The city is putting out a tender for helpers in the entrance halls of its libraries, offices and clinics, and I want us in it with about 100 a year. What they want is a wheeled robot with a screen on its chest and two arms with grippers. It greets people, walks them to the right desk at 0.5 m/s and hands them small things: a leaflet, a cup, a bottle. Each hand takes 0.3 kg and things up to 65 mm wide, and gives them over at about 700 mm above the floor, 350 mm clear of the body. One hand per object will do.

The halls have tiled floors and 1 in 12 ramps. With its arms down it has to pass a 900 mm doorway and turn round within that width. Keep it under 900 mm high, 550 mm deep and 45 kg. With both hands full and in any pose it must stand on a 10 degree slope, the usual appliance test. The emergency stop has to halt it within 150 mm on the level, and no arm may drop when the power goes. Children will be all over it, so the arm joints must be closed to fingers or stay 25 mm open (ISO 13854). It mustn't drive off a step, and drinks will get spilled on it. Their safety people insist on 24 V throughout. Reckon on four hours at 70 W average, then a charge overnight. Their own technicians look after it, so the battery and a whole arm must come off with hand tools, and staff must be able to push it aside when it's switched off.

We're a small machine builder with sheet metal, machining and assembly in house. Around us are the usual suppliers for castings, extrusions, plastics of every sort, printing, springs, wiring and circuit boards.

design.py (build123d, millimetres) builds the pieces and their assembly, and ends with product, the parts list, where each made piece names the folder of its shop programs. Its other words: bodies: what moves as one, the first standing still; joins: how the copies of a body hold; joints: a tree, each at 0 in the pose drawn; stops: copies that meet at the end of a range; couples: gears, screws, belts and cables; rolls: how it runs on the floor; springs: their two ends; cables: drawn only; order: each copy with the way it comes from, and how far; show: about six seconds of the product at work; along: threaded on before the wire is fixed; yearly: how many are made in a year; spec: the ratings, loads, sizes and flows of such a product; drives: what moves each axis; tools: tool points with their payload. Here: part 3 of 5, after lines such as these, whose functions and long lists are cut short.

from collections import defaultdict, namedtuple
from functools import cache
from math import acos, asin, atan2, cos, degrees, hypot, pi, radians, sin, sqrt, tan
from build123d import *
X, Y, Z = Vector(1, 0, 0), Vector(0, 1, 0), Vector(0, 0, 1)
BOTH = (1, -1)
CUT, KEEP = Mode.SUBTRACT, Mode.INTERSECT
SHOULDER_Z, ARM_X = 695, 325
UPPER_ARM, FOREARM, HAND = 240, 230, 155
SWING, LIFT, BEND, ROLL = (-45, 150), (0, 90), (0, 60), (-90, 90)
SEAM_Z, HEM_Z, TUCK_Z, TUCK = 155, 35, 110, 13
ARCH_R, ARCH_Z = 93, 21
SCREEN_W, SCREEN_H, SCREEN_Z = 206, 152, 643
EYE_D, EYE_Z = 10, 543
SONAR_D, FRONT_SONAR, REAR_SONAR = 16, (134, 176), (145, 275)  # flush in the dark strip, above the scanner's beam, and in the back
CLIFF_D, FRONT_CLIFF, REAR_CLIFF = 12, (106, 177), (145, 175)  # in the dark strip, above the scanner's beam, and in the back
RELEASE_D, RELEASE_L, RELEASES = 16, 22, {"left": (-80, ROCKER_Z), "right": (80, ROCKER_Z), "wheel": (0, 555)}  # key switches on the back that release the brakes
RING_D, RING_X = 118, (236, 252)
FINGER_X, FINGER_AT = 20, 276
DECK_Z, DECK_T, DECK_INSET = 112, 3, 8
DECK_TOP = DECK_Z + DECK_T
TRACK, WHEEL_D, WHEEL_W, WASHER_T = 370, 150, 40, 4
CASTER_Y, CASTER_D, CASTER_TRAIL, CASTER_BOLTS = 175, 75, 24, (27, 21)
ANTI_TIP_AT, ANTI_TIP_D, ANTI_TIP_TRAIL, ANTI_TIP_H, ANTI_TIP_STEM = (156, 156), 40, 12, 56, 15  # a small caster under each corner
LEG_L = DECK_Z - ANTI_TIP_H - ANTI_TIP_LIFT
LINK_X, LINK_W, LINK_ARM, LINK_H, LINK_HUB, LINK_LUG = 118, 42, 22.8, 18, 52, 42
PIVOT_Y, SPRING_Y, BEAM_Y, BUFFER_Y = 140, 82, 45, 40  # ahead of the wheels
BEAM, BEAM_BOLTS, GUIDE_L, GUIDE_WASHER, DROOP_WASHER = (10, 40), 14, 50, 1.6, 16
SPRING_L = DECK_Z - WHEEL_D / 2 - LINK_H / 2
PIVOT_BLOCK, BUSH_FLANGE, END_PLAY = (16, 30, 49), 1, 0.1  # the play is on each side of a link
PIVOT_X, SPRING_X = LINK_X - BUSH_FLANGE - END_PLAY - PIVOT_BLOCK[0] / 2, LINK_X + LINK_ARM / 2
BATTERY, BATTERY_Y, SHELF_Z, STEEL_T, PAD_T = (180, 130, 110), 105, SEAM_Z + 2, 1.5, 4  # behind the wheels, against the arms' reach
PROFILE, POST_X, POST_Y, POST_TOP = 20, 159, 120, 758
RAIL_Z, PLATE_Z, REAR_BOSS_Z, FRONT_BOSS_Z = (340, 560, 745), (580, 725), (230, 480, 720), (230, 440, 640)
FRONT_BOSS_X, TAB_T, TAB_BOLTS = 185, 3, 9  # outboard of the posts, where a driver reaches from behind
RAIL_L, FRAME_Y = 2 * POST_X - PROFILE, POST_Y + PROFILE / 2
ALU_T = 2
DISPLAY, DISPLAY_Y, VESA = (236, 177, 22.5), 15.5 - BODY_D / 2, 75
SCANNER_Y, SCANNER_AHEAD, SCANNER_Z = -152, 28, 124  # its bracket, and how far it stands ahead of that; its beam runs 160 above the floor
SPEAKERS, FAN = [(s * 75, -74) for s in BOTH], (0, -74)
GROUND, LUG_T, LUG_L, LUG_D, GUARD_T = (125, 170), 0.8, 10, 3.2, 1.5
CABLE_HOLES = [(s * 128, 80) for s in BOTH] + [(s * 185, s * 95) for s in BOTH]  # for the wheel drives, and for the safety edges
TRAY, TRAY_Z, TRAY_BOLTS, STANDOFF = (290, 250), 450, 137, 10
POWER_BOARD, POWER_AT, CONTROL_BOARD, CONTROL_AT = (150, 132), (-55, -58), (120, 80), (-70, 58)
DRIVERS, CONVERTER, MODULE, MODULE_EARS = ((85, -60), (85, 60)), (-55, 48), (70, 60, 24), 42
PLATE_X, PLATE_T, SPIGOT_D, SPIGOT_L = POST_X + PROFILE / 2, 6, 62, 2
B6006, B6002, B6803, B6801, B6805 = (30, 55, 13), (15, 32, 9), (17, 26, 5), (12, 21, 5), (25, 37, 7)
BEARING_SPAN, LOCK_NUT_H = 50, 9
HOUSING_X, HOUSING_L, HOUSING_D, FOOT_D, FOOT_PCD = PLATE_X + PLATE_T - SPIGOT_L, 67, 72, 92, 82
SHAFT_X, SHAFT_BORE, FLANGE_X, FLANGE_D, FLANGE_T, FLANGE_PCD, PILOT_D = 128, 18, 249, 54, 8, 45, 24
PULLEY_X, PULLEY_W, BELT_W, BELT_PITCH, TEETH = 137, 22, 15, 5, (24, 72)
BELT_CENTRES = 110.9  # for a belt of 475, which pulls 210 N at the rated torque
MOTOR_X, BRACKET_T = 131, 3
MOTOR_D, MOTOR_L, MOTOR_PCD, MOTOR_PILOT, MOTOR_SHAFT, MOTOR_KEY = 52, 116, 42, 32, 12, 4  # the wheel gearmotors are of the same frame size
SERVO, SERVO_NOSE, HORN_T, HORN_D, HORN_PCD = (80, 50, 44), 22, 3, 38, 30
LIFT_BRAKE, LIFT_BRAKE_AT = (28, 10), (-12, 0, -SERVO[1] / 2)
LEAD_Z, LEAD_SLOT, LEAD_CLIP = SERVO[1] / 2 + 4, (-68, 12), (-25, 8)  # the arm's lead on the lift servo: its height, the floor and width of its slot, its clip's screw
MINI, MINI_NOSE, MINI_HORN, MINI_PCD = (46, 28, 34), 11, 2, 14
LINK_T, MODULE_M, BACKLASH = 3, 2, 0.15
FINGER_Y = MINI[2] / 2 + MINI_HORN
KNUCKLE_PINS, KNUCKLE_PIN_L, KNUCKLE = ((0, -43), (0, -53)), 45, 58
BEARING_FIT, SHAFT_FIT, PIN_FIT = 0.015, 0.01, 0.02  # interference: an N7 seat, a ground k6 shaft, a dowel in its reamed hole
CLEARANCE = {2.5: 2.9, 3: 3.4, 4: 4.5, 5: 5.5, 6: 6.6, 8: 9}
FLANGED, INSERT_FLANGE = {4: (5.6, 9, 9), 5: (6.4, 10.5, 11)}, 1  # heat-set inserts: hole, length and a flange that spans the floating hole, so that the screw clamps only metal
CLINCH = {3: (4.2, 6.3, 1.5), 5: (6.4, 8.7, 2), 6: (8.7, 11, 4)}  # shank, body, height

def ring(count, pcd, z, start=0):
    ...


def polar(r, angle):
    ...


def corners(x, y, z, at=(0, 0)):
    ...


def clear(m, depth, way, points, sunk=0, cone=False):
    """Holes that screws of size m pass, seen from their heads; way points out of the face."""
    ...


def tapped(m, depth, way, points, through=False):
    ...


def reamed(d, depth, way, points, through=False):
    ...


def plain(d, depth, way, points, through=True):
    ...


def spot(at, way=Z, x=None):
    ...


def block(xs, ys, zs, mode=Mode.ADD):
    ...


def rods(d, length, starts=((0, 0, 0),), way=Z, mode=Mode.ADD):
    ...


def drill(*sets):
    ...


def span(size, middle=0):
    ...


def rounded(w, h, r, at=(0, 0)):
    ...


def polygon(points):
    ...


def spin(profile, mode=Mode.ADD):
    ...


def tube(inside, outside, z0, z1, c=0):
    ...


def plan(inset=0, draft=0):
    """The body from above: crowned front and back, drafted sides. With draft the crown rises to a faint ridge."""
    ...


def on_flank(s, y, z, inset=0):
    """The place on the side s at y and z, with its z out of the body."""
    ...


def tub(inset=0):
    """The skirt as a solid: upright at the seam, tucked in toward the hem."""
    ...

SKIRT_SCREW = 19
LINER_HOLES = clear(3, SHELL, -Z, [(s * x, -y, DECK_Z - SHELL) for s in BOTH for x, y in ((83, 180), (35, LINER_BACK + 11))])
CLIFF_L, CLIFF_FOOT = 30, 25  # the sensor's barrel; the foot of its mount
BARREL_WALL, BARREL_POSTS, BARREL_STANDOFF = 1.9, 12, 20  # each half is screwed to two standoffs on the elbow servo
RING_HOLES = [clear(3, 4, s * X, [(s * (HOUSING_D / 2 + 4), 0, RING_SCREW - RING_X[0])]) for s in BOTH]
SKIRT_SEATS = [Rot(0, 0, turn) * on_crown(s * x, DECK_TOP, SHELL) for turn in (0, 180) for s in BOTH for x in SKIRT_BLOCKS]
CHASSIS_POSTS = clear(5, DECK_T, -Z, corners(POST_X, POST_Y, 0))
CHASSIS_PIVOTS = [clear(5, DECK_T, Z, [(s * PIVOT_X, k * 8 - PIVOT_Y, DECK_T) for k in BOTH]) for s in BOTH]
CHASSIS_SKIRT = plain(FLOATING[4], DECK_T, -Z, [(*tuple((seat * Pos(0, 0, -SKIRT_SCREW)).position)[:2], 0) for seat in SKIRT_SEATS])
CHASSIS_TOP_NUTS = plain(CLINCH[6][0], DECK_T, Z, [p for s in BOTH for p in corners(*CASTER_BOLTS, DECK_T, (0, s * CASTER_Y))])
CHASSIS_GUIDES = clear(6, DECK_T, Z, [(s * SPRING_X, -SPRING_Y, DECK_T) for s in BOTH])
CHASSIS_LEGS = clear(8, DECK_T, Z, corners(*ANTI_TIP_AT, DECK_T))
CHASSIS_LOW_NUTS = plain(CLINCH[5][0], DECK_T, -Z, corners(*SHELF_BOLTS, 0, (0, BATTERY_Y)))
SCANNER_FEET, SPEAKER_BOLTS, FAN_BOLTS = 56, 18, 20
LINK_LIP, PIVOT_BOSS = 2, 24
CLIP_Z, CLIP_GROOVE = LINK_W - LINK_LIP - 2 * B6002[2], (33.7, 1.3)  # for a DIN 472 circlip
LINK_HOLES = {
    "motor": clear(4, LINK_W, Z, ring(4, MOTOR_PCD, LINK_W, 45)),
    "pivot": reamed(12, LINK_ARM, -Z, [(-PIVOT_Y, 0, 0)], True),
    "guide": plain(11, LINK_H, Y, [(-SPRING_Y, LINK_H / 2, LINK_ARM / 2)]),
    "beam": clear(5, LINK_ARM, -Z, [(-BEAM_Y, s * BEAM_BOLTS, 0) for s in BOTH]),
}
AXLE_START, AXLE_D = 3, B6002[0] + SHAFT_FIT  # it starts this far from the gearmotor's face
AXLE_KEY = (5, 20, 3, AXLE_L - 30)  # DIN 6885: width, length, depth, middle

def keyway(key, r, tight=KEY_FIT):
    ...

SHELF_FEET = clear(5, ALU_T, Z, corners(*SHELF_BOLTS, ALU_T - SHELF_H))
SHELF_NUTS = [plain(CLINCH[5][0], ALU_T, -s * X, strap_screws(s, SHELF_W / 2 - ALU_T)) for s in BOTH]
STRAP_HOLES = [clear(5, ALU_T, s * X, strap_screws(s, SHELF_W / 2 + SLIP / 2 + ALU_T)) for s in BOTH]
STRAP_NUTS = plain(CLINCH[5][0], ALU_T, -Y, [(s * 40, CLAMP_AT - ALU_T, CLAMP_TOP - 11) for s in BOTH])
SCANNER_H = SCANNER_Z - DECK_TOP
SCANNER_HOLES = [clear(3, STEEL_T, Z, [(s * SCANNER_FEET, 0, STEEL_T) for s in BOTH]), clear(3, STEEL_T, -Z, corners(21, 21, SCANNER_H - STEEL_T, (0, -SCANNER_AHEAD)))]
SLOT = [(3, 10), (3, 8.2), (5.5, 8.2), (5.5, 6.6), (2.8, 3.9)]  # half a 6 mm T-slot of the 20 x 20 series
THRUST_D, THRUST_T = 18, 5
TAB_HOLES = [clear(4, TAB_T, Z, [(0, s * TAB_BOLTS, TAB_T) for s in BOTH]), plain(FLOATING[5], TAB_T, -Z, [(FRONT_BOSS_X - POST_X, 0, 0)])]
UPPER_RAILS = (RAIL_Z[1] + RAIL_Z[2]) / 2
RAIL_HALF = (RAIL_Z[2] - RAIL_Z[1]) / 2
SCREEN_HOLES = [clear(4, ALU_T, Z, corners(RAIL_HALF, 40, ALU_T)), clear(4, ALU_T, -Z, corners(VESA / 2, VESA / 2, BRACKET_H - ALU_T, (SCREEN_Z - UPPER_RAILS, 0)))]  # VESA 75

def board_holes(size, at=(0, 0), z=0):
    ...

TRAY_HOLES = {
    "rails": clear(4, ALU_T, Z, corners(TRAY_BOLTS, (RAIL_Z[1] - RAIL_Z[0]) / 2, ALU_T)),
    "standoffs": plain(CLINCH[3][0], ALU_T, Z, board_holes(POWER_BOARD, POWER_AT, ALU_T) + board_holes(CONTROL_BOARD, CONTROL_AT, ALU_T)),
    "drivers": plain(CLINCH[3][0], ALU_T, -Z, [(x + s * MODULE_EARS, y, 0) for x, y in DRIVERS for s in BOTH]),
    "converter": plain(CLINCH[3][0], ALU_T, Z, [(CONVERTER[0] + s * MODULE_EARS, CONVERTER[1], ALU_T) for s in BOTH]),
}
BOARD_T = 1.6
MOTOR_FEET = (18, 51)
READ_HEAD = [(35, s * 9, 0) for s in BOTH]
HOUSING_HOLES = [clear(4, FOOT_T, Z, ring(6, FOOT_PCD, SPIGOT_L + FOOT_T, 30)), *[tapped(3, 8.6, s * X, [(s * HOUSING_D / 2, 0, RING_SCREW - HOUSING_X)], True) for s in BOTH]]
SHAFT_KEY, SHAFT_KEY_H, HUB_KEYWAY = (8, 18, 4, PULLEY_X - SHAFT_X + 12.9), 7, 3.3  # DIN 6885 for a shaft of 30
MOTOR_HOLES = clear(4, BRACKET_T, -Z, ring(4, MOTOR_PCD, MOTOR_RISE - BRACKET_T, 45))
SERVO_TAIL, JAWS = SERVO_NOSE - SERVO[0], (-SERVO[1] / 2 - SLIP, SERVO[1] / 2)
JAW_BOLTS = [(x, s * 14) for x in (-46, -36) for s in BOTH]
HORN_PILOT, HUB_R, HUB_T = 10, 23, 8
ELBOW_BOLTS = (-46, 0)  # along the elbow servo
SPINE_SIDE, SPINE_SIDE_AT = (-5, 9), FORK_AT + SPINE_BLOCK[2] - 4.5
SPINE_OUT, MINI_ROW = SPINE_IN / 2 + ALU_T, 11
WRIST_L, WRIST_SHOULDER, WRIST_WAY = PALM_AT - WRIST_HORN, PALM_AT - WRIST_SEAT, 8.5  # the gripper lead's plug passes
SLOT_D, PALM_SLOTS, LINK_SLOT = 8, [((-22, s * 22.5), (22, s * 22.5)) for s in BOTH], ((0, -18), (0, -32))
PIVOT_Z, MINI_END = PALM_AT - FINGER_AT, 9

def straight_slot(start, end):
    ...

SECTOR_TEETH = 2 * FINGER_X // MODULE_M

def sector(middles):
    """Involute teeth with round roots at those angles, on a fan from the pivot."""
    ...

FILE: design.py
def finger_link(phase):
    with BuildSketch() as sketch:
        add(sector([180 + phase + 360 / SECTOR_TEETH * k for k in (-2, -1, 0, 1)]))
        Circle(10)
        add(rounded(20, KNUCKLE - 10, 3, (0, -KNUCKLE / 2 - 5)))
        Rectangle(20, KNUCKLE / 2, align=(Align.CENTER, Align.MAX))
        fillet([v for v in sketch.vertices() if hypot(v.X, v.Y) < 13 and v.X < -1], 2.5)
        add(straight_slot(*LINK_SLOT), mode=CUT)
    return sketch.sketch


KNUCKLE_HOLES = reamed(3 - PIN_FIT, LINK_T, Z, [(x, y, LINK_T) for x, y in KNUCKLE_PINS], True)
DRIVE_LINK_HOLES = [KNUCKLE_HOLES, clear(2.5, LINK_T, Z, ring(2, MINI_PCD, LINK_T, 45))]
IDLE_LINK_HOLES = [KNUCKLE_HOLES, reamed(4.5, LINK_T, Z, [(0, 0, LINK_T)], True)]


@cache
def make_drive_link():
    with BuildPart() as part:
        extrude(finger_link(0), amount=LINK_T, dir=Z)
        drill(*DRIVE_LINK_HOLES)
    return part.part


@cache
def make_idle_link():
    with BuildPart() as part:
        extrude(finger_link(180 / SECTOR_TEETH), amount=LINK_T, dir=Z)
        drill(*IDLE_LINK_HOLES)
    return part.part


# ================================================================ standard parts
HEADS = {"Cap": "ISO4762", "Button": "ISO7380", "Sunk": "ISO10642", "Set": "ISO4026"}
CAP_HEAD = {2.5: 4.5, 3: 5.5, 4: 7, 5: 8.5, 6: 10, 8: 13}
KEY = {2.5: 2, 3: 2.5, 4: 3, 5: 4, 6: 5, 8: 6}


def hex_socket(across, top, depth):
    with BuildSketch(Plane.XY.offset(top)) as sketch:
        RegularPolygon(across / 2, 6, major_radius=False)
    extrude(sketch.sketch, amount=-depth, mode=CUT)


@cache
def make_screw(head, m, length):
    r = m / 2
    outline, top = {"Cap": ([(r, 0), (CAP_HEAD[m] / 2, 0), (CAP_HEAD[m] / 2, m, 0.1 * m)], m),
                    "Button": ([(r, 0), (0.95 * m, 0), (0.95 * m, 0.08 * m), (0.86 * m, 0.22 * m), (0.39 * m, 0.55 * m)], 0.55 * m),
                    "Flange": ([(r, 0), (1.18 * m, 0), (1.18 * m, 0.2 * m), (0.86 * m, 0.22 * m), (0.39 * m, 0.55 * m)], 0.55 * m),
                    "Sunk": ([(r, -0.62 * m), (1.12 * m, 0)], 0), "Set": ([(r, 0)], 0)}[head]
    with BuildPart() as part:
        spin([(0, -length), (r, -length, 0.12 * m), *outline, (0, top)])
        hex_socket(KEY[m] * {"Cap": 1, "Set": 0.66}.get(head, 0.8), top, 0.4 * m)
    return part.part


@cache
def turned(*profile):
    with BuildPart() as part:
        spin(list(profile))
    return part.part


def make_pin(d, length):
    return turned((0, 0), (d / 2, 0, 0.3), (d / 2, length, 0.3), (0, length))


def make_ring(inside, outside, z0, z1):
    return turned(*tube(inside, outside, z0, z1))


def make_bearing(size, outer):
    bore, outside, width = size
    split_at = bore + 0.32 * (outside - bore)
    return make_ring(split_at + 0.1, outside, 0, width) if outer else make_ring(bore, split_at, 0, width)


def make_clinch_nut(m):
    shank, body, height = CLINCH[m]
    return turned((m / 2, -0.9), (shank / 2, -0.9), (shank / 2, 0), (body / 2, 0), (body / 2, height), (m / 2, height))


def make_flanged_insert(m):
    hole, length, flange = FLANGED[m]
    return turned((m / 2, -length), (hole / 2, -length, 0.3), (hole / 2, -INSERT_FLANGE), (flange / 2, -INSERT_FLANGE), (flange / 2, 0), (m / 2, 0))


P_CLIP_T, P_CLIP_W = 1.5, 7


@cache
def make_cable_clip():
    """A P-clip about its screw; the lead runs along x."""
    eye = [(-P_CLIP_W / 2, -LEAD_CLIP[1], LEAD_Z - SERVO[1] / 2)]
    with BuildPart() as part:
        block(span(P_CLIP_W), (-LEAD_CLIP[1] - 1, P_CLIP_W / 2), (0, 2 * P_CLIP_T))
        rods(7.8, P_CLIP_W, eye, X)
        rods(5, P_CLIP_W, eye, X, CUT)
        rods(CLEARANCE[3], 2 * P_CLIP_T, mode=CUT)
    return part.part


def make_bush(bore, outside, flange, t, length):
    return turned((bore / 2, t), (flange / 2, t), (flange / 2, 0), (outside / 2, 0), (outside / 2, -length, 0.3), (bore / 2, -length))


@cache
def make_shoulder_screw(d, length, m, tail):
    with BuildPart() as part:
        spin([(0, -length - tail), (m / 2, -length - tail, 0.6), (m / 2, -length), (d / 2, -length), (d / 2, 0), (0.8 * d + 0.1, 0), (0.8 * d + 0.1, 0.7 * d, 0.5), (0, 0.7 * d)])
        hex_socket(d / 2, 0.7 * d, 0.4 * d)
    return part.part


@cache
def make_key(width, length, height):
    with BuildPart() as part:
        extrude(keyway((width, length, 0, 0), 0, 0), amount=height)
    return part.part


def t_nut_hole(m):
    return tapped(m, 4.6, Z, [(0, 0, -0.8)], True)


@cache
def make_t_nut(m):
    """Its spring ball bears on the floor of the slot, so that it stays where it is put."""
    half = [(2.9, -0.8), (2.9, -1.8), (5, -1.8), (5, -3.2), (2.9, -5.4)]
    with BuildPart() as part:
        extrude(Plane.YZ.offset(-5) * polygon([*half, *[(-y, z) for y, z in half[::-1]]]), amount=14, dir=X)
        with Locations((6, 0, SLOT[-1][1] - PROFILE / 2 + 1.5)):
            Sphere(1.5)
        drill(t_nut_hole(m))
    return part.part


@cache
def make_lock_nut():
    with BuildPart() as part:
        spin(tube(30, 45, 0, LOCK_NUT_H, 0.5))
        with PolarLocations(22.5, 4):
            Box(4, 5, 20, mode=CUT)
    return part.part


@cache
def make_circlip():
    with BuildPart() as part:
        spin(tube(28.5, 33.7, 0, 1.2))
        block((0, 20), span(7), (0, 2), CUT)
    return part.part


@cache
def make_hex_standoff():
    with BuildPart() as part:
        with BuildSketch():
            RegularPolygon(5.5 / 2, 6, major_radius=False)
        extrude(amount=BARREL_STANDOFF)
        rods(3, 6, way=-Z)
        rods(3, 8, [(0, 0, BARREL_STANDOFF)], -Z, CUT)
    return part.part


def make_buffer():
    return turned((0, -9), (7, -9, 1), (8, 0), (0, 0))


def make_tapping_screw():
    return turned((0, -6.5), (0.2, -6.5), (1.1, -4.74), (1.1, 0), (2.1, 0), (2.1, 1.06), (1.4, 1.83), (0, 1.83))


def make_grommet():
    return turned((7, -1.5), (9, -1.5), (9.6, -0.6), (9.6, 0), (9, 0), (9, DECK_T), (11, DECK_T), (11, DECK_T + 1.5, 0.5), (7, DECK_T + 1.5))


# ================================================================ bought drives
COMPUTER = (130, 150, 40)
EDGE_INSETS, EDGE_Z = (6, 16), (HEM_Z - 11, HEM_Z + 5)  # the safety edge along the hem
SOCKETS = {
    **dict.fromkeys(("Wheel gearmotor", "Swing gearmotor"), [spot((MOTOR_D / 2 - 4, 0, z - MOTOR_L), X, Y) for z in (10, 22)]),  # motor and sensors; brake
    "Encoder head": [spot((42, 0, -3), X, Y)],
    "Lift servo": [spot((s * 3, LEAD_Z, 0), s * X, Z) for s in (-1, 1)],  # on top, open to a finger when one shoulder cover is off
    "Elbow servo": [spot((SERVO_TAIL, 0, 8), -X, Y), *[spot((-28, s * 15, SERVO[2] / 2), Z, X) for s in BOTH]],
    "Wrist servo": [spot((-24, s * 5, -MINI[2] / 2), -Z, X) for s in BOTH],
    "Gripper servo": [spot((-FINGER_X, MINI[1] / 2, 0), Y, X)],
    "Battery": [spot((68, BATTERY[1] / 2, 70), Y, Z)],
    "Display": [spot((s * 9, DISPLAY[2], 0), Y, X) for s in BOTH],
    "Computer": [spot((s * COMPUTER[0] / 2, y, 18), s * X, Y) for s in BOTH for y in (-50, -25, 0, 25)],
    "Motor driver": [spot((x, s * MODULE[1] / 2, 11), s * Y, X) for s, xs in ((1, (0, -22, 22)), (-1, (-22, 22))) for x in xs],  # supply, two motors, two of CAN
    "Converter": [spot((x, s * MODULE[1] / 2, 11), s * Y, X) for s, xs in ((1, (22,)), (-1, (-22, 22))) for x in xs],  # in, and two out
    "Laser scanner": [spot((28, 0, 12), X, Y)],
    "Sonar": [spot((0, 0, -16), -Z, X)],
    "Camera": [spot((0, 0, -2), -Z, X)],
    "Speaker": [spot((0, 0, 22), Z, X)],
    "Fan": [spot((25, 0, 8), X, Y)],
    "Cliff sensor": [spot((0, 0, -CLIFF_L), -Z, X)],
    "Safety edge": [on_flank(1, CABLE_HOLES[2][1], HEM_Z - 5, EDGE_INSETS[1] - 1) * Rot(180, 0, 0)],
    "Release switch": [spot((0, 0, -RELEASE_L), -Z, X)],
}
SMALL_SOCKET = (7.4, 6.4)  # for a plug of 6 x 5, four poles in two rows
MODULE_SOCKETS = {**dict.fromkeys(("Wheel gearmotor", "Swing gearmotor"), [(13, 9), SMALL_SOCKET]),
                  "Motor driver": [(12, 7), (17, 9), (17, 9), (9, 5.6), (9, 5.6)], "Converter": [(12, 7), (10, 5.6), (10, 5.6)]}  # a plug fits only a socket of its own kind


def sockets(piece, size=(10, 5.6), height=4):
    """Keyed sockets, standing on their faces."""
    for at, (w, h) in zip(SOCKETS[piece], MODULE_SOCKETS.get(piece, [size] * len(SOCKETS[piece]))):
        with Locations(at):
            Box(w, h, height, align=(Align.CENTER, Align.CENTER, Align.MIN))
            with Locations((0, 0, 1)):
                Box(w - 1.4, h - 1.4, height, align=(Align.CENTER, Align.CENTER, Align.MIN), mode=CUT)


GEARHEAD_HOLES = tapped(4, 10, Z, ring(4, MOTOR_PCD, 0, 45))


@cache
def make_gearmotor(name):
    """Gearbox, motor, and at the tail the brake and the sensors."""
    r, length, pilot, bore = MOTOR_D / 2, MOTOR_L, MOTOR_PILOT / 2 - 0.05, MOTOR_SHAFT / 2 + 0.05
    with BuildPart() as part:
        spin([(0, -length), (r - 3, -length, 1), (r - 3, 28 - length), (r - 0.5, 28 - length, 0.5), (r - 0.5, -44), (r, -44), (r, 0, 0.5), (pilot, 0), (pilot, 2, 0.4), (bore, 2), (bore, -6), (bore + 2, -6), (bore + 2, -12), (0, -12)])
        drill(GEARHEAD_HOLES)
        sockets(name, (13, 9), 7)
    return part.part


@cache
def make_motor_shaft(length):
    r, key = MOTOR_SHAFT / 2 - 0.005, length - 6
    with BuildPart() as part:
        spin([(0, -11.95), (r + 2, -11.95), (r + 2, -6.05), (r, -6.05), (r, length, 0.5), (0, length)])
        extrude(keyway((MOTOR_KEY, key, 2.5, length - 1 - key / 2), MOTOR_SHAFT / 2), amount=MOTOR_KEY)
    return part.part


WHEEL_HUB = LINK_X + LINK_W - LINK_LIP - TRACK / 2


@cache
def make_wheel():
    r, half = WHEEL_D / 2, WHEEL_W / 2
    with BuildPart() as part:
        spin([(7.52, WHEEL_HUB, 0.5), (10, WHEEL_HUB), (10, 1 - half), (17, 1 - half), (19, -4), (r - 17, -4), (r - 14, -half), (r, -half, 4), (r, half, 4), (r - 14, half), (r - 17, 4), (19, 4), (17, half), (7.52, half, 0.5)])
        rods(22, WHEEL_W, ring(6, 78, -half), mode=CUT)
        block((0, 9.8), span(5.04), (WHEEL_HUB, half), CUT)
    return part.part


CASTER_HOLES = clear(6, 3, -Z, corners(*CASTER_BOLTS, -3))
CASTER_AXLE = CASTER_D / 2 - DECK_Z


@cache
def make_caster_plate():
    with BuildPart() as part:
        extrude(rounded(70, 58, 7), amount=-3)
        spin([(0, -3), (24, -3), (24, -9, 2), (5, -9), (5, -15.1), (9, -15.1), (9, -18, 1), (0, -18)])
        drill(CASTER_HOLES)
    return part.part


@cache
def make_caster_fork():
    with BuildPart() as part:
        with BuildSketch(Plane.YZ) as side:
            add(polygon([(-19, -12), (24, -12), (CASTER_TRAIL + 10, CASTER_AXLE), (CASTER_TRAIL - 9.5, CASTER_AXLE - 3)]))
            with Locations((CASTER_TRAIL, CASTER_AXLE)):
                Circle(10.5)
        extrude(side.sketch, amount=19, both=True)
        block(span(33), span(100), (-DECK_Z, -15), CUT)
        spin(tube(10, 46, -15, -9.05))
        rods(10.1, 20, [(0, 0, -20)], mode=CUT)
        rods(8, 38, [(-19, CASTER_TRAIL, CASTER_AXLE)], X)
        for s in BOTH:
            with BuildSketch(Plane(origin=(s * 19, CASTER_TRAIL, CASTER_AXLE), z_dir=s * X)):
                RegularPolygon(7.5, 6)
            extrude(amount=5)
    return part.part


def make_caster_wheel():
    r = CASTER_D / 2
    return turned((4.04, -16.4), (8, -16.4), (10, -11), (r - 9, -11), (r - 8, -15), (r, -15, 4), (r, 15, 4), (r - 8, 15), (r - 9, 11), (10, 11), (8, 16.4), (4.04, 16.4))


ANTI_TIP_AXLE = ANTI_TIP_D / 2 - ANTI_TIP_H


@cache
def make_anti_tip_stem():
    with BuildPart() as part:
        with BuildSketch():
            RegularPolygon(13 / 2, 6, major_radius=False)
        extrude(amount=-4)
        spin([(0, -14), (7, -14, 0.6), (7, -12.1), (4, -12.1), (4, -8), (13, -8, 1), (13, -4), (4, -4), (4, ANTI_TIP_STEM, 0.8), (0, ANTI_TIP_STEM)])
    return part.part


@cache
def make_anti_tip_fork():
    with BuildPart() as part:
        with BuildSketch(Plane.YZ) as side:
            add(polygon([(-9, -10), (ANTI_TIP_TRAIL - 5.5, ANTI_TIP_AXLE - 2), (ANTI_TIP_TRAIL + 6, ANTI_TIP_AXLE), (12, -10)]))
            with Locations((ANTI_TIP_TRAIL, ANTI_TIP_AXLE)):
                Circle(6.5)
        extrude(side.sketch, amount=11, both=True)
        block(span(18), span(60), (-ANTI_TIP_H, -12), CUT)
        spin(tube(8, 28, -12, -8.05))
        rods(8.1, 14, way=-Z, mode=CUT)
        rods(5, 24, [(-12, ANTI_TIP_TRAIL, ANTI_TIP_AXLE)], X)
    return part.part


def make_anti_tip_wheel():
    r = ANTI_TIP_D / 2
    return turned((2.54, -8.9), (5, -8.9), (6, -7.5), (r, -7.5, 2), (r, 7.5, 2), (6, 7.5), (5, 8.9), (2.54, 8.9))


def tip_radius(teeth):
    return teeth * BELT_PITCH / (2 * pi) - 0.57


PULLEY_HUB, PULLEY_BOSS = 7, 24
PULLEY_SCREW = tapped(4, 7, Y, [(0, PULLEY_BOSS / 2, PULLEY_W + PULLEY_HUB / 2)], True)  # it only keeps the pulley from sliding

@cache
def make_pulley(teeth):
    """HTD 5M, both keyed. Only the small one has flanges: the belt slides sideways on to the large one."""
    r = tip_radius(teeth)
    with BuildPart() as part:
        with BuildSketch() as face:
            Circle(r)
            with PolarLocations(r - 0.5, teeth, 180 / teeth):
                Circle(1.6, mode=CUT)
        extrude(face.sketch, amount=PULLEY_W)
        if teeth == TEETH[0]:
            rods(2 * r + 5, 2.5, [(0, 0, 0), (0, 0, PULLEY_W - 2.5)])
            rods(PULLEY_BOSS, PULLEY_HUB, [(0, 0, PULLEY_W)])
            rods(MOTOR_SHAFT + 0.02, PULLEY_W + PULLEY_HUB, mode=CUT)
            block((0, MOTOR_SHAFT / 2 + 1.8), span(MOTOR_KEY + 0.02), (0, PULLEY_W + PULLEY_HUB), CUT)
            drill(PULLEY_SCREW)
        else:
            for z in (0, PULLEY_W - 8):
                spin(tube(46, 2 * r - 12, z, z + 8), CUT)
            rods(22, PULLEY_W, ring(6, 74, 0), mode=CUT)
            rods(B6006[0] + 0.03, PULLEY_W, mode=CUT)
            block((0, B6006[0] / 2 + HUB_KEYWAY), span(SHAFT_KEY[0] + 0.02), (0, PULLEY_W), CUT)
    return part.part


@cache
def make_belt():
    small, large = map(tip_radius, TEETH)
    lean = degrees(asin((large - small) / BELT_CENTRES))
    with BuildPart() as part:
        for grow, mode in ((1.8, Mode.ADD), (0, CUT)):
            on = lambda r, x, a: Vector(polar(r + grow, a)) + Vector(x, 0)
            with BuildSketch():
                with BuildLine():
                    ThreePointArc(*[on(large, 0, k * (90 + lean)) for k in (-1, 0, 1)])
                    ThreePointArc(*[on(small, -BELT_CENTRES, a) for a in (90 + lean, 180, 270 - lean)])
                    for s in BOTH:
                        Line(on(large, 0, s * (90 + lean)), on(small, -BELT_CENTRES, s * (90 + lean)))
                make_face()
            extrude(amount=BELT_W, dir=Z, mode=mode)
    return part.part


def make_encoder_ring():
    length = HOUSING_X - PULLEY_X - PULLEY_W
    return turned((15.02, 0), (17.5, 0), (17.5, 4), (27, 4), (27, 9), (17.5, 9), (17.5, length), (15.02, length))


HEAD_HOLES = clear(3, 6, -Z, [(x, y, -6) for x, y, _ in READ_HEAD])


@cache
def make_encoder_head():
    with BuildPart() as part:
        block((27.5, 42), span(26), (-6, 0))
        drill(HEAD_HOLES)
        sockets("Encoder head", (10, 5))
    return part.part


def servo_case(size, nose, horn, shaft, sunk, sides):
    length, width, thick = size
    extrude(rounded(length, width, 0.08 * width, (nose - length / 2, 0)), amount=thick / 2, both=True)
    for s in sides:
        rods(horn + 1, sunk + 0.6, [(0, 0, s * thick / 2)], -s * Z, CUT)
    rods(shaft + 0.1, thick if len(sides) > 1 else thick / 2, [(0, 0, thick / 2)], -Z, CUT)


def horn_holes(size, t, m, pcd, start, sides):
    return [tapped(m, 2 * t, s * Z, ring(4, pcd, s * (size[2] / 2 + t), start), True) for s in sides]


def servo_output(size, horn, shaft, t, holes):
    face = size[2] / 2 + t
    rods(shaft, 2 * face if len(holes) > 1 else face - 0.1, [(0, 0, face)], -Z)
    for h in holes:
        rods(horn, 2 * t, [h.way * face], -h.way)
    drill(*holes)


LIFT_SERVO_HOLES = [tapped(4, 7, Y, [(x, SERVO[1] / 2, z) for x, z in JAW_BOLTS]), tapped(3, 6, Y, [(LEAD_CLIP[0], SERVO[1] / 2, -LEAD_CLIP[1])])]
ELBOW_SERVO_HOLES = [*[tapped(4, 7, s * Y, [(x, s * SERVO[1] / 2, 0) for x in ELBOW_BOLTS]) for s in BOTH],
                     *[tapped(3, 6, s * Y, [(0, s * SERVO[1] / 2, k * BARREL_POSTS) for k in BOTH]) for s in BOTH], tapped(3, 8, -Z, ring(4, HORN_PCD, -SERVO[2] / 2))]
LIFT_HORN_HOLES, ELBOW_HORN_HOLES = (horn_holes(SERVO, HORN_T, 3, HORN_PCD, 0, sides) for sides in (BOTH, (1,)))
MINI_HOLES = {"Wrist servo": [tapped(3, 7, s * Y, [(-x, s * MINI[1] / 2, z) for x, z in (*[(x, MINI_ROW) for x in SPINE_SIDE], (2, -MINI_ROW))]) for s in BOTH],
              "Gripper servo": [tapped(3, 6, X, [(MINI_NOSE, s * MINI_END, 0) for s in BOTH])]}
MINI_HORN_HOLES = horn_holes(MINI, MINI_HORN, 2.5, MINI_PCD, 45, BOTH)


@cache
def make_lift_servo():
    with BuildPart() as part:
        servo_case(SERVO, SERVO_NOSE, HORN_D, 16, HORN_T, BOTH)
        drill(*LIFT_SERVO_HOLES)
        block(span(6), (SERVO[1] / 2, LEAD_Z + 4), span(16))
        rods(*LIFT_BRAKE, [(LIFT_BRAKE_AT[0], -SERVO[1] / 2, 0)], -Y)
        sockets("Lift servo", (11, 6))
    return part.part


@cache
def make_elbow_servo():
    with BuildPart() as part:
        servo_case(SERVO, SERVO_NOSE, HORN_D, 16, HORN_T, (1,))
        drill(*ELBOW_SERVO_HOLES)
        rods(24, 12, [(SERVO_TAIL, 0, -8)], -X)  # brake
        sockets("Elbow servo", (11, 6))
    return part.part


@cache
def make_servo_output(sides):
    holes = LIFT_HORN_HOLES if sides == 2 else ELBOW_HORN_HOLES
    with BuildPart() as part:
        servo_output(SERVO, HORN_D, 16, HORN_T, holes)
        for h in holes:
            rods(HORN_PILOT, 2.5, [h.way * (SERVO[2] / 2 + HORN_T)], -h.way, CUT)
    return part.part


@cache
def make_mini_servo(name):
    with BuildPart() as part:
        servo_case(MINI, MINI_NOSE, 19, WRIST_WAY + 2, MINI_HORN, BOTH)
        drill(*MINI_HOLES[name])
        sockets(name, SMALL_SOCKET, 3)
    return part.part


@cache
def make_mini_output(hollow):
    with BuildPart() as part:
        servo_output(MINI, 19, WRIST_WAY + 2, MINI_HORN, MINI_HORN_HOLES)
        if hollow:
            rods(WRIST_WAY, 2 * FINGER_Y, [(0, 0, -FINGER_Y)], mode=CUT)
    return part.part


# ================================================================ bought electrics
@cache
def make_battery():
    with BuildPart() as part:
        block(span(BATTERY[0]), span(BATTERY[1]), (0, BATTERY[2]))
        fillet(part.edges(), 4)
        extrude(Plane.XY.offset(36) * rounded(104, 56, 12, (0, BATTERY[1] / 2)), amount=12)  # handle
        block(span(84), (BATTERY[1] / 2, BATTERY[1] / 2 + 21), (36, 48), CUT)
        sockets("Battery", (16, 9), 5)
    return part.part


DISPLAY_HOLES = tapped(4, 7, Y, [(x, DISPLAY[2], z) for x, z, _ in corners(VESA / 2, VESA / 2, 0)])  # VESA 75


@cache
def make_display():
    with BuildPart() as part:
        block(span(DISPLAY[0]), (0, DISPLAY[2]), span(DISPLAY[1]))
        block(span(SCREEN_W + 5), (-6.5, 0), span(SCREEN_H + 6))
        drill(DISPLAY_HOLES)
        sockets("Display", (14, 7))
    return part.part


COMPUTER_HOLES = clear(4, ALU_T, Z, corners(50, RAIL_HALF, ALU_T))


@cache
def make_computer():
    with BuildPart() as part:
        extrude(rounded(COMPUTER[0], COMPUTER[1], 6), amount=COMPUTER[2])
        extrude(rounded(COMPUTER[0] - 12, 2 * RAIL_HALF + 16, 4), amount=ALU_T)
        with Locations((0, 0, COMPUTER[2])), GridLocations(10, 1, 11, 1):
            Box(5, COMPUTER[1], 14, mode=CUT)
        drill(COMPUTER_HOLES)
        sockets("Computer", (15, 8), 3)
    return part.part


MODULE_HOLES = clear(3, 2.5, Z, [(s * MODULE_EARS, 0, 2.5) for s in BOTH])


@cache
def make_module(name, height):
    """A potted driver or converter with fins and two ears."""
    with BuildPart() as part:
        extrude(rounded(*MODULE[:2], 3), amount=height)
        extrude(rounded(2 * MODULE_EARS + 10, 20, 4), amount=2.5)
        with Locations((0, 0, height)), GridLocations(8, 1, 7, 1):
            Box(4, MODULE[1], 10, mode=CUT)
        drill(MODULE_HOLES)
        sockets(name, height=3)
    return part.part


SCANNER_BASE = tapped(3, 6, -Z, corners(21, 21, 0))


@cache
def make_scanner():
    with BuildPart() as part:
        extrude(rounded(56, 56, 6), amount=24)
        spin([(0, 24), (26, 24), (25, 51, 2), (0, 51)])
        drill(SCANNER_BASE)
        sockets("Laser scanner")
    return part.part


@cache
def make_sonar():
    with BuildPart() as part:
        spin([(0, 3), (SONAR_D / 2, 3, 0.6), (SONAR_D / 2, 0), (10.5, 0), (10.5, -16, 1), (0, -16)])
        sockets("Sonar")
    return part.part


EYE_HOLES = plain(2.4, 2, -Z, [(s * 14, 0, -2) for s in BOTH])


@cache
def make_camera():
    with BuildPart() as part:
        block(span(38), span(14), (-2, 0))
        spin([(0, 0), (EYE_D / 2, 0), (EYE_D / 2, 14, 0.5), (3, 14), (2, 13), (0, 13)])
        drill(EYE_HOLES)
        sockets("Camera")
    return part.part


def diagonal(k, j, z):
    return [(s * k, s * j, z) for s in BOTH]


FAN_H = 15
SPEAKER_HOLES, FAN_HOLES = clear(3, 3, Z, diagonal(SPEAKER_BOLTS, SPEAKER_BOLTS, 3)), clear(3, FAN_H, Z, diagonal(FAN_BOLTS, FAN_BOLTS, FAN_H))


@cache
def make_speaker():
    with BuildPart() as part:
        extrude(rounded(45, 45, 5), amount=3)
        spin([(0, 3), (20, 3), (14, 12), (14, 22, 1), (0, 22)])
        spin([(0, 0), (19, 0), (5, 7), (0, 7)], CUT)
        drill(SPEAKER_HOLES)
        sockets("Speaker")
    return part.part


@cache
def make_fan():
    with BuildPart() as part:
        extrude(rounded(50, 50, 4), amount=FAN_H)
        rods(47, FAN_H, mode=CUT)
        rods(22, FAN_H - 1)
        with Locations((0, 0, 7)), PolarLocations(17, 7), Locations(Rot(40, 0, 0)):
            Box(14, 12, 1)
        drill(FAN_HOLES)
        sockets("Fan")
    return part.part


@cache
def make_fan_guard():
    with BuildPart() as part:
        with BuildSketch():
            for r in (23, 17, 11, 5):
                Circle(r)
                Circle(r - GUARD_T, mode=CUT)
            for turn in (45, -45):
                Rectangle(2 * hypot(FAN_BOLTS, FAN_BOLTS), GUARD_T, rotation=turn)
            with Locations(*corners(FAN_BOLTS, FAN_BOLTS, 0)):
                Circle(3.4)
                Circle(CLEARANCE[3] / 2, mode=CUT)
        extrude(amount=GUARD_T)
    return part.part


@cache
def make_ring_terminal():
    with BuildPart() as part:
        rods(5.8, LUG_T)
        block((0, LUG_L / 2 + 1), span(2.4), (0, LUG_T))
        rods(LUG_D, LUG_L / 2, [(LUG_L / 2, 0, LUG_D / 2 + 0.1)], X)
        rods(3.2, LUG_T, mode=CUT)
    return part.part


@cache
def make_cliff_sensor():
    with BuildPart() as part:
        spin([(0, -0.5), (4, -0.5), (4, 0), (CLIFF_D / 2, 0, 0.5), (CLIFF_D / 2, -CLIFF_L, 0.5), (0, -CLIFF_L)])
        sockets("Cliff sensor", SMALL_SOCKET)
    return part.part


@cache
def make_stop_button():
    """A mushroom head for a 22 mm hole, with two break contacts."""
    with BuildPart() as part:
        spin([(0, -26), (11, -26), (11, 0), (14.5, 0), (14.5, 8), (9, 8), (9, 14), (20, 14), (20, 20), (15, 24), (0, 25.5)])
        block(span(15), span(15), (-44, -26))
    return part.part


@cache
def make_release_switch():
    """It turns only with its key, and springs back when that is let go."""
    with BuildPart() as part:
        spin([(0, -RELEASE_L), (RELEASE_D / 2, -RELEASE_L, 0.5), (RELEASE_D / 2, 0), (10, 0), (10, 4, 1), (0, 4)])
        block(span(2), span(7), (-8, 5), CUT)  # keyhole
        sockets("Release switch", SMALL_SOCKET)
    return part.part


@cache
def make_safety_edge():
    with BuildPart() as hem:
        add(tub())
        split(bisect_by=Plane.XY.offset(HEM_Z))
    with BuildPart() as part:
        extrude(Plane.XY.offset(EDGE_Z[0]) * plan(EDGE_INSETS[0]), amount=EDGE_Z[1] - EDGE_Z[0], dir=Z)
        fillet(part.edges().group_by(Axis.Z)[0], 5)
        extrude(plan(EDGE_INSETS[1]), amount=TUCK_Z, dir=Z, mode=CUT)
        add(hem.part, mode=CUT)
        split(bisect_by=Plane.YZ.offset(ARCH_R + 5))
        sockets("Safety edge", SMALL_SOCKET)
    return part.part


@cache
def make_rocker():
    with BuildPart() as part:
        block(span(19), span(12.7), (-11, 0))
        block(span(21), span(15), (0, 2))
        block(span(7.8), span(4.8), (-17.1, -11))
        extrude(Plane.XZ * polygon([(-8.3, 2), (8.3, 2), (8.3, 5), (-8.3, 3)]), amount=5, both=True)
    return part.part


def make_jack():
    return turned((0, -13), (3.25, -13), (3.25, -8), (4, -8), (4, 0), (5, 0), (5, 2), (2.8, 2), (2.8, -6), (0, -6))


@cache
def make_nut(d, across, height):
    with BuildPart() as part:
        with BuildSketch():
            RegularPolygon(across / 2, 6, major_radius=False)
            Circle(d / 2, mode=CUT)
        extrude(amount=height)
    return part.part


# ================================================================ where each copy sits, in the order of assembly
places, bodies, joins, joints, drives, couples = defaultdict(list), defaultdict(list, base=[]), [], [], [], []
stops, springs, tools, wheels, order = [], [], [], [], []
benches = [order]
HERE = Location()
# Set screws, and all screws in metal on the wheel units, casters and arms, take medium thread locker
# Bosses, blocks and laps are bonded to the skin with methacrylate adhesive, in a jig that copies the frame's holes
# The polymer bushes are sold oversize and close up in their H7 holes; they are drawn as fitted


def point(frame, at=(0, 0, 0)):
    return [round(v, 3) for v in (frame * Pos(*at)).position]


def toward(frame, way=Z):
    return [round(v, 5) for v in (frame * Pos(*way)).position - frame.position]


def place(piece, body, frame):
    places[piece].append(frame)
    bodies[body].append(name := f"{piece}-{len(places[piece])}")
    return name


def step(names, way=None, travel=0, **more):
    benches[-1].append({"put": names, **({"from": way, "travel": travel} if way else {}), **more})


def fit(piece, body, frame, way=None, travel=60, **joined):
    """One copy, which comes from way in its own frame; press=, glue= or snap= name what it is joined to."""
    step([name := place(piece, body, frame)], way and toward(frame, way), travel)
    joins.extend([name, other, how] for how, others in joined.items() for other in ([others] if isinstance(others, str) else others))
    return name


def unit(parts, frame, way=None, travel=60):
    """The fixed and the moving parts of a bought unit."""
    step(names := [place(piece, body, frame) for piece, body in parts], way and toward(frame, way), travel)
    return names


def bearing(size, outer, inner, frame, way, travel=30):
    return unit([(f"Bearing {size} outer", outer), (f"Bearing {size} inner", inner)], frame, way, travel)


def into(piece, body, frame, *sets, travel=None, press=None):
    """A screw, nut or insert at each of these holes."""
    for h in sets:
        names = [place(piece, body, frame * spot(Vector(p) - h.way * h.sunk, h.way)) for p in h.points]
        step(names, toward(frame, h.way), travel or (float(piece.rpartition("x")[2]) + h.sunk + 2 if "screw M" in piece else 12))
        joins.extend([name, press, "press"] for name in names if press)


def into_rails(frame, holes):
    """M4 into T-nuts; the washer keeps the tip off the floor of the slot."""
    into("Washer M4", "base", frame, holes)
    into("Button screw M4x8", "base", frame * Pos(0, 0, 0.8), holes)


def begin():
    benches.append([])


def finish(name, frame=HERE, way=None, travel=60):
    """What was built since begin goes in as a group."""
    steps = benches.pop()
    benches[-1].append({"group": name, "steps": steps})
    step(["@" + name], way and toward(frame, way), travel)


def hinge(name, on, moves, frame, axis, limits=None, **more):
    joints.append({"name": name, "type": "hinge", "on": on, "moves": moves, "at": point(frame), "axis": toward(frame, axis), **({"range": list(limits)} if limits else {}), **more})


def drive(joint, by, rated, peak, speed, **more):
    drives.append({"joint": joint, "by": by, "rated": rated, "peak": peak, "speed": speed, **more})


SIDES = {"left": 1, "right": -1}  # the robot's own; it faces -y
DECK, BACK = Pos(0, 0, DECK_Z), Rot(0, 0, 180)
TRAY_FRAME = spot((0, FRAME_Y, TRAY_Z), Y, -X)
COMPUTER_FRAME = spot((0, PROFILE - FRAME_Y, UPPER_RAILS), Y, -X)
SCREEN_FRAME = spot((0, -FRAME_Y, UPPER_RAILS), -Y, Z)
SHELF = Pos(0, BATTERY_Y, SHELF_Z)
half_turn = lambda s: HERE if s > 0 else BACK
wheel_frame = lambda s: spot((s * LINK_X, 0, WHEEL_D / 2), s * X, Y)
swing_frame = lambda s, x: half_turn(s) * spot((x, 0, SHOULDER_Z), X, Z)
shoulder_frame = lambda s: half_turn(s) * Pos(ARM_X, 0, SHOULDER_Z)
elbow_frame = lambda s: shoulder_frame(s) * Pos(0, 0, -UPPER_ARM)
tab_frame = lambda s, z: spot((s * POST_X, -FRAME_Y, z), -Y, s * X)
AXLE_BODY = "swing axle"


def wheel_unit(side, s):
    wheel, frame = f"{side} wheel", wheel_frame(s)
    pivot = frame * Pos(-PIVOT_Y, 0, 0)
    begin()
    arm = fit("Swing link", AXLE_BODY, frame)
    fit("Pivot bush", AXLE_BODY, pivot * Pos(0, 0, LINK_ARM), Z, 20, press=arm)
    fit("Pivot bush", AXLE_BODY, pivot * Rot(180, 0, 0), Z, 20, press=arm)
    races = [bearing(6002, AXLE_BODY, wheel, frame * Pos(0, 0, CLIP_Z + k * B6002[2]), -Z, 45) for k in (1, 0)]
    fit("Circlip", AXLE_BODY, frame * Pos(0, 0, CLIP_Z - 1.2), -Z, 30, snap=arm)
    axle = fit("Wheel axle", wheel, frame * Pos(0, 0, AXLE_START), -Z, 90)
    joins.extend([inner, axle, "press"] for _, inner in races)  # the outer rings are a sliding fit, shut in by lip and circlip
    motor = unit([("Wheel gearmotor", AXLE_BODY), ("Wheel gearmotor shaft", wheel)], frame, -Z, 30)
    into("Cap screw M4x50", AXLE_BODY, frame, LINK_HOLES["motor"])
    fit("Key 5x5x20", wheel, frame * Pos(B6002[0] / 2 - AXLE_KEY[2], 0, AXLE_START + AXLE_KEY[3]), X, 10, press=axle)
    finish(f"{side} wheel unit", frame, Z, 130)
    into("Cap screw M5x35", AXLE_BODY, frame, clear(5, LINK_ARM, Z, [(x, y, LINK_ARM) for x, y, _ in LINK_HOLES["beam"].points]))
    drive(wheel, motor, 2.5, 7, 450, brake=True)
    return arm


def link_meets(along, off, face):
    """How far the link turns until its face, that far from its middle, meets a corner."""
    return round(degrees(atan2(off, along) - asin(face / hypot(along, off))) - 0.05, 1)


def swing_axle(chassis):
    """Both wheels on one sprung axle, which rises 9 and drops 8 between the two casters."""
    guide_z, buffers, seats = DECK_Z - GUIDE_WASHER - GUIDE_L, [], [Pos(s * SPRING_X, -SPRING_Y, DECK_Z - SPRING_L) for s in BOTH]
    bump = -link_meets(PIVOT_Y - BUFFER_Y + 6, DECK_Z - 9 - WHEEL_D / 2, LINK_LUG / 2)
    droop = link_meets(PIVOT_Y - SPRING_Y + DROOP_WASHER / 2, WHEEL_D / 2 - guide_z - GUIDE_WASHER, LINK_H / 2)
    hinge("suspension", "base", AXLE_BODY, Pos(0, -PIVOT_Y, WHEEL_D / 2), -X, (bump, droop))
    for s, seat in zip(BOTH, seats):
        fit("Pivot block", "base", Pos(s * PIVOT_X, -PIVOT_Y, DECK_Z), -Z)
        into("Cap screw M5x16", "base", DECK, CHASSIS_PIVOTS[s < 0])
        buffers.append(fit("Buffer", "base", Pos(s * SPRING_X, -BUFFER_Y, DECK_Z), -Z, 20, glue=chassis))
        fit("Washer M6", "base", seat * Pos(0, 0, SPRING_L - GUIDE_WASHER), -Z, 10)
        springs.append({"copy": fit("Wheel spring", "base", seat, -Z, 20), "from": [AXLE_BODY, point(seat)], "to": ["base", point(seat, (0, 0, SPRING_L))]})
    begin()
    fit("Axle beam", AXLE_BODY, Pos(0, -BEAM_Y, WHEEL_D / 2))
    arms = [wheel_unit(side, s) for side, s in SIDES.items()]
    finish(AXLE_BODY, HERE, -Z, 130)
    for (side, s), arm, buffer in zip(SIDES.items(), arms, buffers):
        wheel, frame = f"{side} wheel", wheel_frame(s)
        fit("Pivot screw", "base", frame * Pos(-PIVOT_Y, 0, LINK_ARM + BUSH_FLANGE + END_PLAY), Z, 40)
        guide = fit("Washer M8", "base", Pos(s * SPRING_X, -SPRING_Y, guide_z), -Z, 10)
        fit("Guide screw", "base", spot((s * SPRING_X, -SPRING_Y, guide_z), -Z), Z, 65)
        fit("Nut M6", "base", DECK * Pos(*CHASSIS_GUIDES.points[s < 0]), Z, 12)
        tyre = fit("Wheel", wheel, hub := frame * Pos(0, 0, TRACK / 2 - LINK_X), Z, 70)
        fit("Axle washer", wheel, hub * Pos(0, 0, WHEEL_W / 2), Z, 10)
        fit("Button screw M6x16", wheel, hub * Pos(0, 0, WHEEL_W / 2 + WASHER_T), Z, 20)
        stops.extend([{"joint": "suspension", "at": bump, "between": [arm, buffer]}, {"joint": "suspension", "at": droop, "between": [arm, guide]}])
        hinge(wheel, AXLE_BODY, wheel, Pos(*point(hub)), X)
        wheels.append([wheel, tyre])


def ground_lug(frame):
    fit("Ring terminal", "base", frame, Z, 10)
    fit("Button screw M3x6", "base", frame * Pos(0, 0, LUG_T), Z, 10)


def anti_tip_casters():
    """They touch down when the body rolls by a degree, and square off the corners of what it stands on."""
    for k, (x, y, _) in enumerate(CHASSIS_LEGS.points, 1):
        frame, fork, wheel = Pos(x, y, DECK_Z - LEG_L), f"anti-tip caster {k}", f"anti-tip wheel {k}"
        axle = frame * spot((0, ANTI_TIP_TRAIL, ANTI_TIP_AXLE), X)
        fit("Corner leg", "base", Pos(x, y, DECK_Z), -Z)
        fit("Cap screw M8x16", "base", Pos(x, y, DECK_TOP), Z, 20)
        step([place("Anti-tip stem", "base", frame), place("Anti-tip fork", fork, frame), place("Anti-tip wheel", wheel, axle)], [0, 0, -1], 30)
        hinge(fork, "base", fork, frame, Z)
        hinge(wheel, fork, wheel, axle, Z)


def undercarriage():
    chassis = fit("Chassis", "base", DECK)
    into("Clinch nut M6", "base", DECK, CHASSIS_TOP_NUTS, press=chassis)
    into("Clinch nut M5", "base", DECK, CHASSIS_LOW_NUTS, press=chassis)
    for at in CABLE_HOLES:
        fit("Grommet", "base", DECK * Pos(*at), Z, 12, snap=chassis)
    swing_axle(chassis)
    for end, s in (("front", 1), ("rear", -1)):
        frame, fork, wheel = Pos(0, -s * CASTER_Y, DECK_Z), f"{end} caster", f"{end} caster wheel"
        axle = frame * spot((0, CASTER_TRAIL, CASTER_AXLE), X)
        fit("Arch liner", "base", half_turn(s), -Z, 120)
        into("Button screw M3x6", "base", half_turn(s), LINER_HOLES)
        step(names := [place("Caster plate", "base", frame), place("Caster fork", fork, frame), place("Caster wheel", wheel, axle)], [0, 0, -1], 120)
        into("Button screw M6x12", "base", frame, CASTER_HOLES)
        hinge(fork, "base", fork, frame, Z)
        hinge(wheel, fork, wheel, axle, Z)
        wheels.append([wheel, names[2]])
    for at in SPEAKERS:
        fit("Speaker", "base", frame := Pos(*at, DECK_TOP), Z, 30)
        into("Button screw M3x6", "base", frame, SPEAKER_HOLES)
    fit("Fan", "base", frame := Pos(*FAN, DECK_TOP), Z, 30)
    fit("Fan guard", "base", frame * Pos(0, 0, FAN_H), Z, 10)
    into("Cap screw M3x20", "base", frame * Pos(0, 0, GUARD_T), FAN_HOLES)
    ground_lug(spot((*GROUND, DECK_TOP), Z, -Y))
    begin()
    fit("Scanner bracket", "base", frame := Pos(0, SCANNER_Y, DECK_TOP))
    fit("Laser scanner", "base", frame * Pos(0, -SCANNER_AHEAD, SCANNER_H), Z)
    into("Button screw M3x6", "base", frame, SCANNER_HOLES[1])
    finish("scanner", HERE, Z)
    into("Button screw M3x6", "base", frame, SCANNER_HOLES[0])
    begin()
    shelf = fit("Battery tray", "base", SHELF)
    into("Clinch nut M5", "base", SHELF, *SHELF_NUTS, press=shelf)
    finish("shelf", HERE, Z)
    into("Button screw M5x10", "base", SHELF, SHELF_FEET)
    begin()
    strap = fit("Battery strap", "base", SHELF)
    into("Clinch nut M5", "base", SHELF, STRAP_NUTS, press=strap)
    finish("strap", HERE, Z)
    into("Button screw M5x10", "base", SHELF, *STRAP_HOLES)


def swing_unit(side, s):
    shoulder, rotor, at = f"{side} shoulder", f"{side} swing motor", lambda x: swing_frame(s, x)
    fit("Swing housing", "base", at(HOUSING_X))
    races = [bearing(6006, "base", shoulder, at(HOUSING_X + BEARING_SPAN), -Z, 70)]
    fit("Outer spacer", "base", at(HOUSING_X + B6006[2]), -Z, 55)
    shaft = fit("Swing shaft", shoulder, at(SHAFT_X), Z, 115)
    fit("Inner spacer", shoulder, at(HOUSING_X + B6006[2]), -Z, 100)
    races.append(bearing(6006, "base", shoulder, at(HOUSING_X), -Z, 62))
    joins.extend([inner, shaft, "press"] for _, inner in races)  # the outer rings are a sliding fit, shut in by housing and plate
    fit("Shoulder plate", "base", at(PLATE_X), -Z, 55)
    into("Cap screw M4x12", "base", at(HOUSING_X), HOUSING_HOLES[0])
    fit("Encoder ring", shoulder, at(PULLEY_X + PULLEY_W), -Z, 50)
    fit("Encoder head", "base", at(PLATE_X), -Z, 45)
    into("Button screw M3x10", "base", at(PLATE_X), HEAD_HOLES)
    fit("Key 8x7x18", shoulder, at(SHAFT_X + SHAFT_KEY[3]) * Pos(B6006[0] / 2 - SHAFT_KEY[2], 0, 0), X, 10, press=shaft)
    large = fit("Pulley 72", shoulder, at(PULLEY_X), -Z, 35)
    fit("Lock nut", shoulder, at(PULLEY_X - LOCK_NUT_H), -Z, 15)
    below = lambda x: at(x) * Pos(-BELT_CENTRES, 0, 0)
    begin()
    fit("Motor bracket", "base", bracket := below(PLATE_X) * Rot(180, 0, 0))
    motor = unit([("Swing gearmotor", "base"), ("Swing gearmotor shaft", rotor)], turned_motor := below(MOTOR_X) * Rot(0, 0, 90), -Z, 40)
    into("Button screw M4x8", "base", bracket, MOTOR_HOLES)
    begin()
    small = fit("Pulley 24", rotor, pulley := turned_motor * Pos(0, 0, PULLEY_X - MOTOR_X))
    step([belt := place("Belt", "base", at(PULLEY_X + (PULLEY_W - BELT_W) / 2))], path=[toward(at(0), X * -30), toward(at(0), Z * 40)])
    finish(f"{side} belt", pulley, Z, 45)
    fit("Set screw M4x6", rotor, pulley * spot(PULLEY_SCREW.points[0], Y), Z, 25)
    finish(f"{side} swing motor", bracket, Z, 50)  # the slack belt slides over the large pulley; the bracket is then drawn down its slots
    into("Button screw M4x8", "base", bracket, clear(4, BRACKET_T, Z, corners(*MOTOR_FEET, BRACKET_T)))
    fit("Shoulder ring", "base", at(RING_X[0]), Z, 50)
    into("Button screw M3x10", "base", at(RING_X[0]), *RING_HOLES)
    fit("Dowel 3x12", shoulder, at(FLANGE_X - FLANGE_T + 0.5) * Pos(FLANGE_PCD / 2, 0, 0), Z, 20, press=shaft)
    hinge(f"{side} swing", "base", shoulder, Pos(s * FLANGE_X, 0, SHOULDER_Z), -X, SWING)
    hinge(rotor, "base", rotor, Pos(*point(pulley)), -X)
    couples.append({"follows": rotor, "drive": f"{side} swing", "between": [small, large], "belt": belt})
    drive(f"{side} swing", motor, 12, 24, 45, brake=True)


NUT_ROWS = {(-1, 1): (40, 50), (-1, 2): (40, 50), (1, 0): (TRAY_BOLTS,), (1, 1): (TRAY_BOLTS,)}  # T-nuts of each rail


def post(i, j):
    """With its T-nuts, slid in from the top, the lowest first."""
    face = [(z + k * TAB_BOLTS, k) for z in FRONT_BOSS_Z for k in (-1, 1)] if j < 0 else [(z, 1) for z in REAR_BOSS_Z]
    begin()
    fit("Post", "base", Pos(i * POST_X, j * POST_Y, DECK_TOP))
    for z, k in face:
        fit("T-nut", "base", spot((i * POST_X, j * FRAME_Y, z), j * Y, k * Z), k * X, POST_TOP - z + 15)
    for z, k in zip(PLATE_Z, BOTH):
        fit("T-nut M5", "base", spot((i * PLATE_X, j * POST_Y, z), i * X, k * Z), k * X, POST_TOP - z + 15)
    finish(f"post {i} {j}", HERE, Z)


def rails(j):
    for k, z in enumerate(RAIL_Z):
        begin()
        fit("Rail", "base", spot((0, j * POST_Y, z), X, Y))
        for x, face in zip(NUT_ROWS.get((j, k), ()), (j, -j)):
            for s in BOTH:
                fit("T-nut", "base", spot((s * x, j * POST_Y + face * PROFILE / 2, z), face * Y, s * X), X, RAIL_L / 2 - x + 10)
        finish(f"rail {j} {k}", HERE, j * Y, 40)
        for s in BOTH:
            fit("Post washer", "base", seat := spot((s * PLATE_X, j * POST_Y, z), s * X), Z, 10)
            fit("Cap screw M5x40", "base", seat * Pos(0, 0, THRUST_T), Z, 45)


def frame_and_electrics():
    for i in BOTH:
        for j in BOTH:
            post(i, j)
    into("Cap screw M5x20", "base", DECK, CHASSIS_POSTS)
    rails(-1)
    for frame in (tab_frame(s, z) for s in BOTH for z in FRONT_BOSS_Z):
        fit("Boss tab", "base", frame, Z, 20)
        into("Button screw M4x8", "base", frame, TAB_HOLES[0])
    fit("Screen bracket", "base", SCREEN_FRAME, Z)
    into_rails(SCREEN_FRAME, SCREEN_HOLES[0])
    fit("Display", "base", Pos(0, DISPLAY_Y, SCREEN_Z), -Y)
    into("Button screw M4x8", "base", SCREEN_FRAME, SCREEN_HOLES[1])
    fit("Computer", "base", COMPUTER_FRAME, Z, 60)
    into_rails(COMPUTER_FRAME, COMPUTER_HOLES)
    rails(1)
    begin()
    tray = fit("Board tray", "base", TRAY_FRAME)
    into(f"Standoff M3x{STANDOFF}", "base", TRAY_FRAME, TRAY_HOLES["standoffs"]._replace(points=[(x, y, 0) for x, y, _ in TRAY_HOLES["standoffs"].points]), press=tray)
    into("Clinch nut M3", "base", TRAY_FRAME, TRAY_HOLES["drivers"], TRAY_HOLES["converter"], press=tray)
    for piece, frame in (*[("Motor driver", TRAY_FRAME * spot((*at, ALU_T), Z, k * X)) for at, k in zip(DRIVERS, (-1, 1))], ("Converter", TRAY_FRAME * spot((*CONVERTER, 0), -Z, X))):
        fit(piece, "base", frame, Z, 30)
        into("Button screw M3x6", "base", frame, MODULE_HOLES)
    for piece, size, at in (("Power board", POWER_BOARD, POWER_AT), ("Controller board", CONTROL_BOARD, CONTROL_AT)):
        fit(piece, "base", frame := TRAY_FRAME * Pos(*at, STANDOFF), Z, 30)
        seats = board_holes(size, z=BOARD_T)
        if piece == "Power board":
            ground_lug(frame * spot(seats.pop(), Z, -Y))
        into("Button screw M3x6", "base", frame, clear(3, BOARD_T, Z, seats))
    finish("electrics", HERE, Y)
    into_rails(TRAY_FRAME, TRAY_HOLES["rails"])


def skirts():
    for s, seats in ((1, [p for p in SKIRT_SEATS if p.position.X > 0]), (-1, [p for p in SKIRT_SEATS if p.position.X < 0])):
        begin()
        skirt = fit("Skirt", "base", half_turn(s))
        fit("Safety edge", "base", half_turn(s), -Z, 20, glue=skirt)
        for seat in seats:
            cleat = fit("Skirt block", "base", seat, -Z, 30, glue=skirt)
            fit("Flanged insert M4", "base", seat * spot((0, 0, -SKIRT_SCREW), -Y), Z, 10, press=cleat)
        finish(f"skirt {s}", HERE, s * X, 230)
    into("Flange screw M4x10", "base", DECK, CHASSIS_SKIRT)
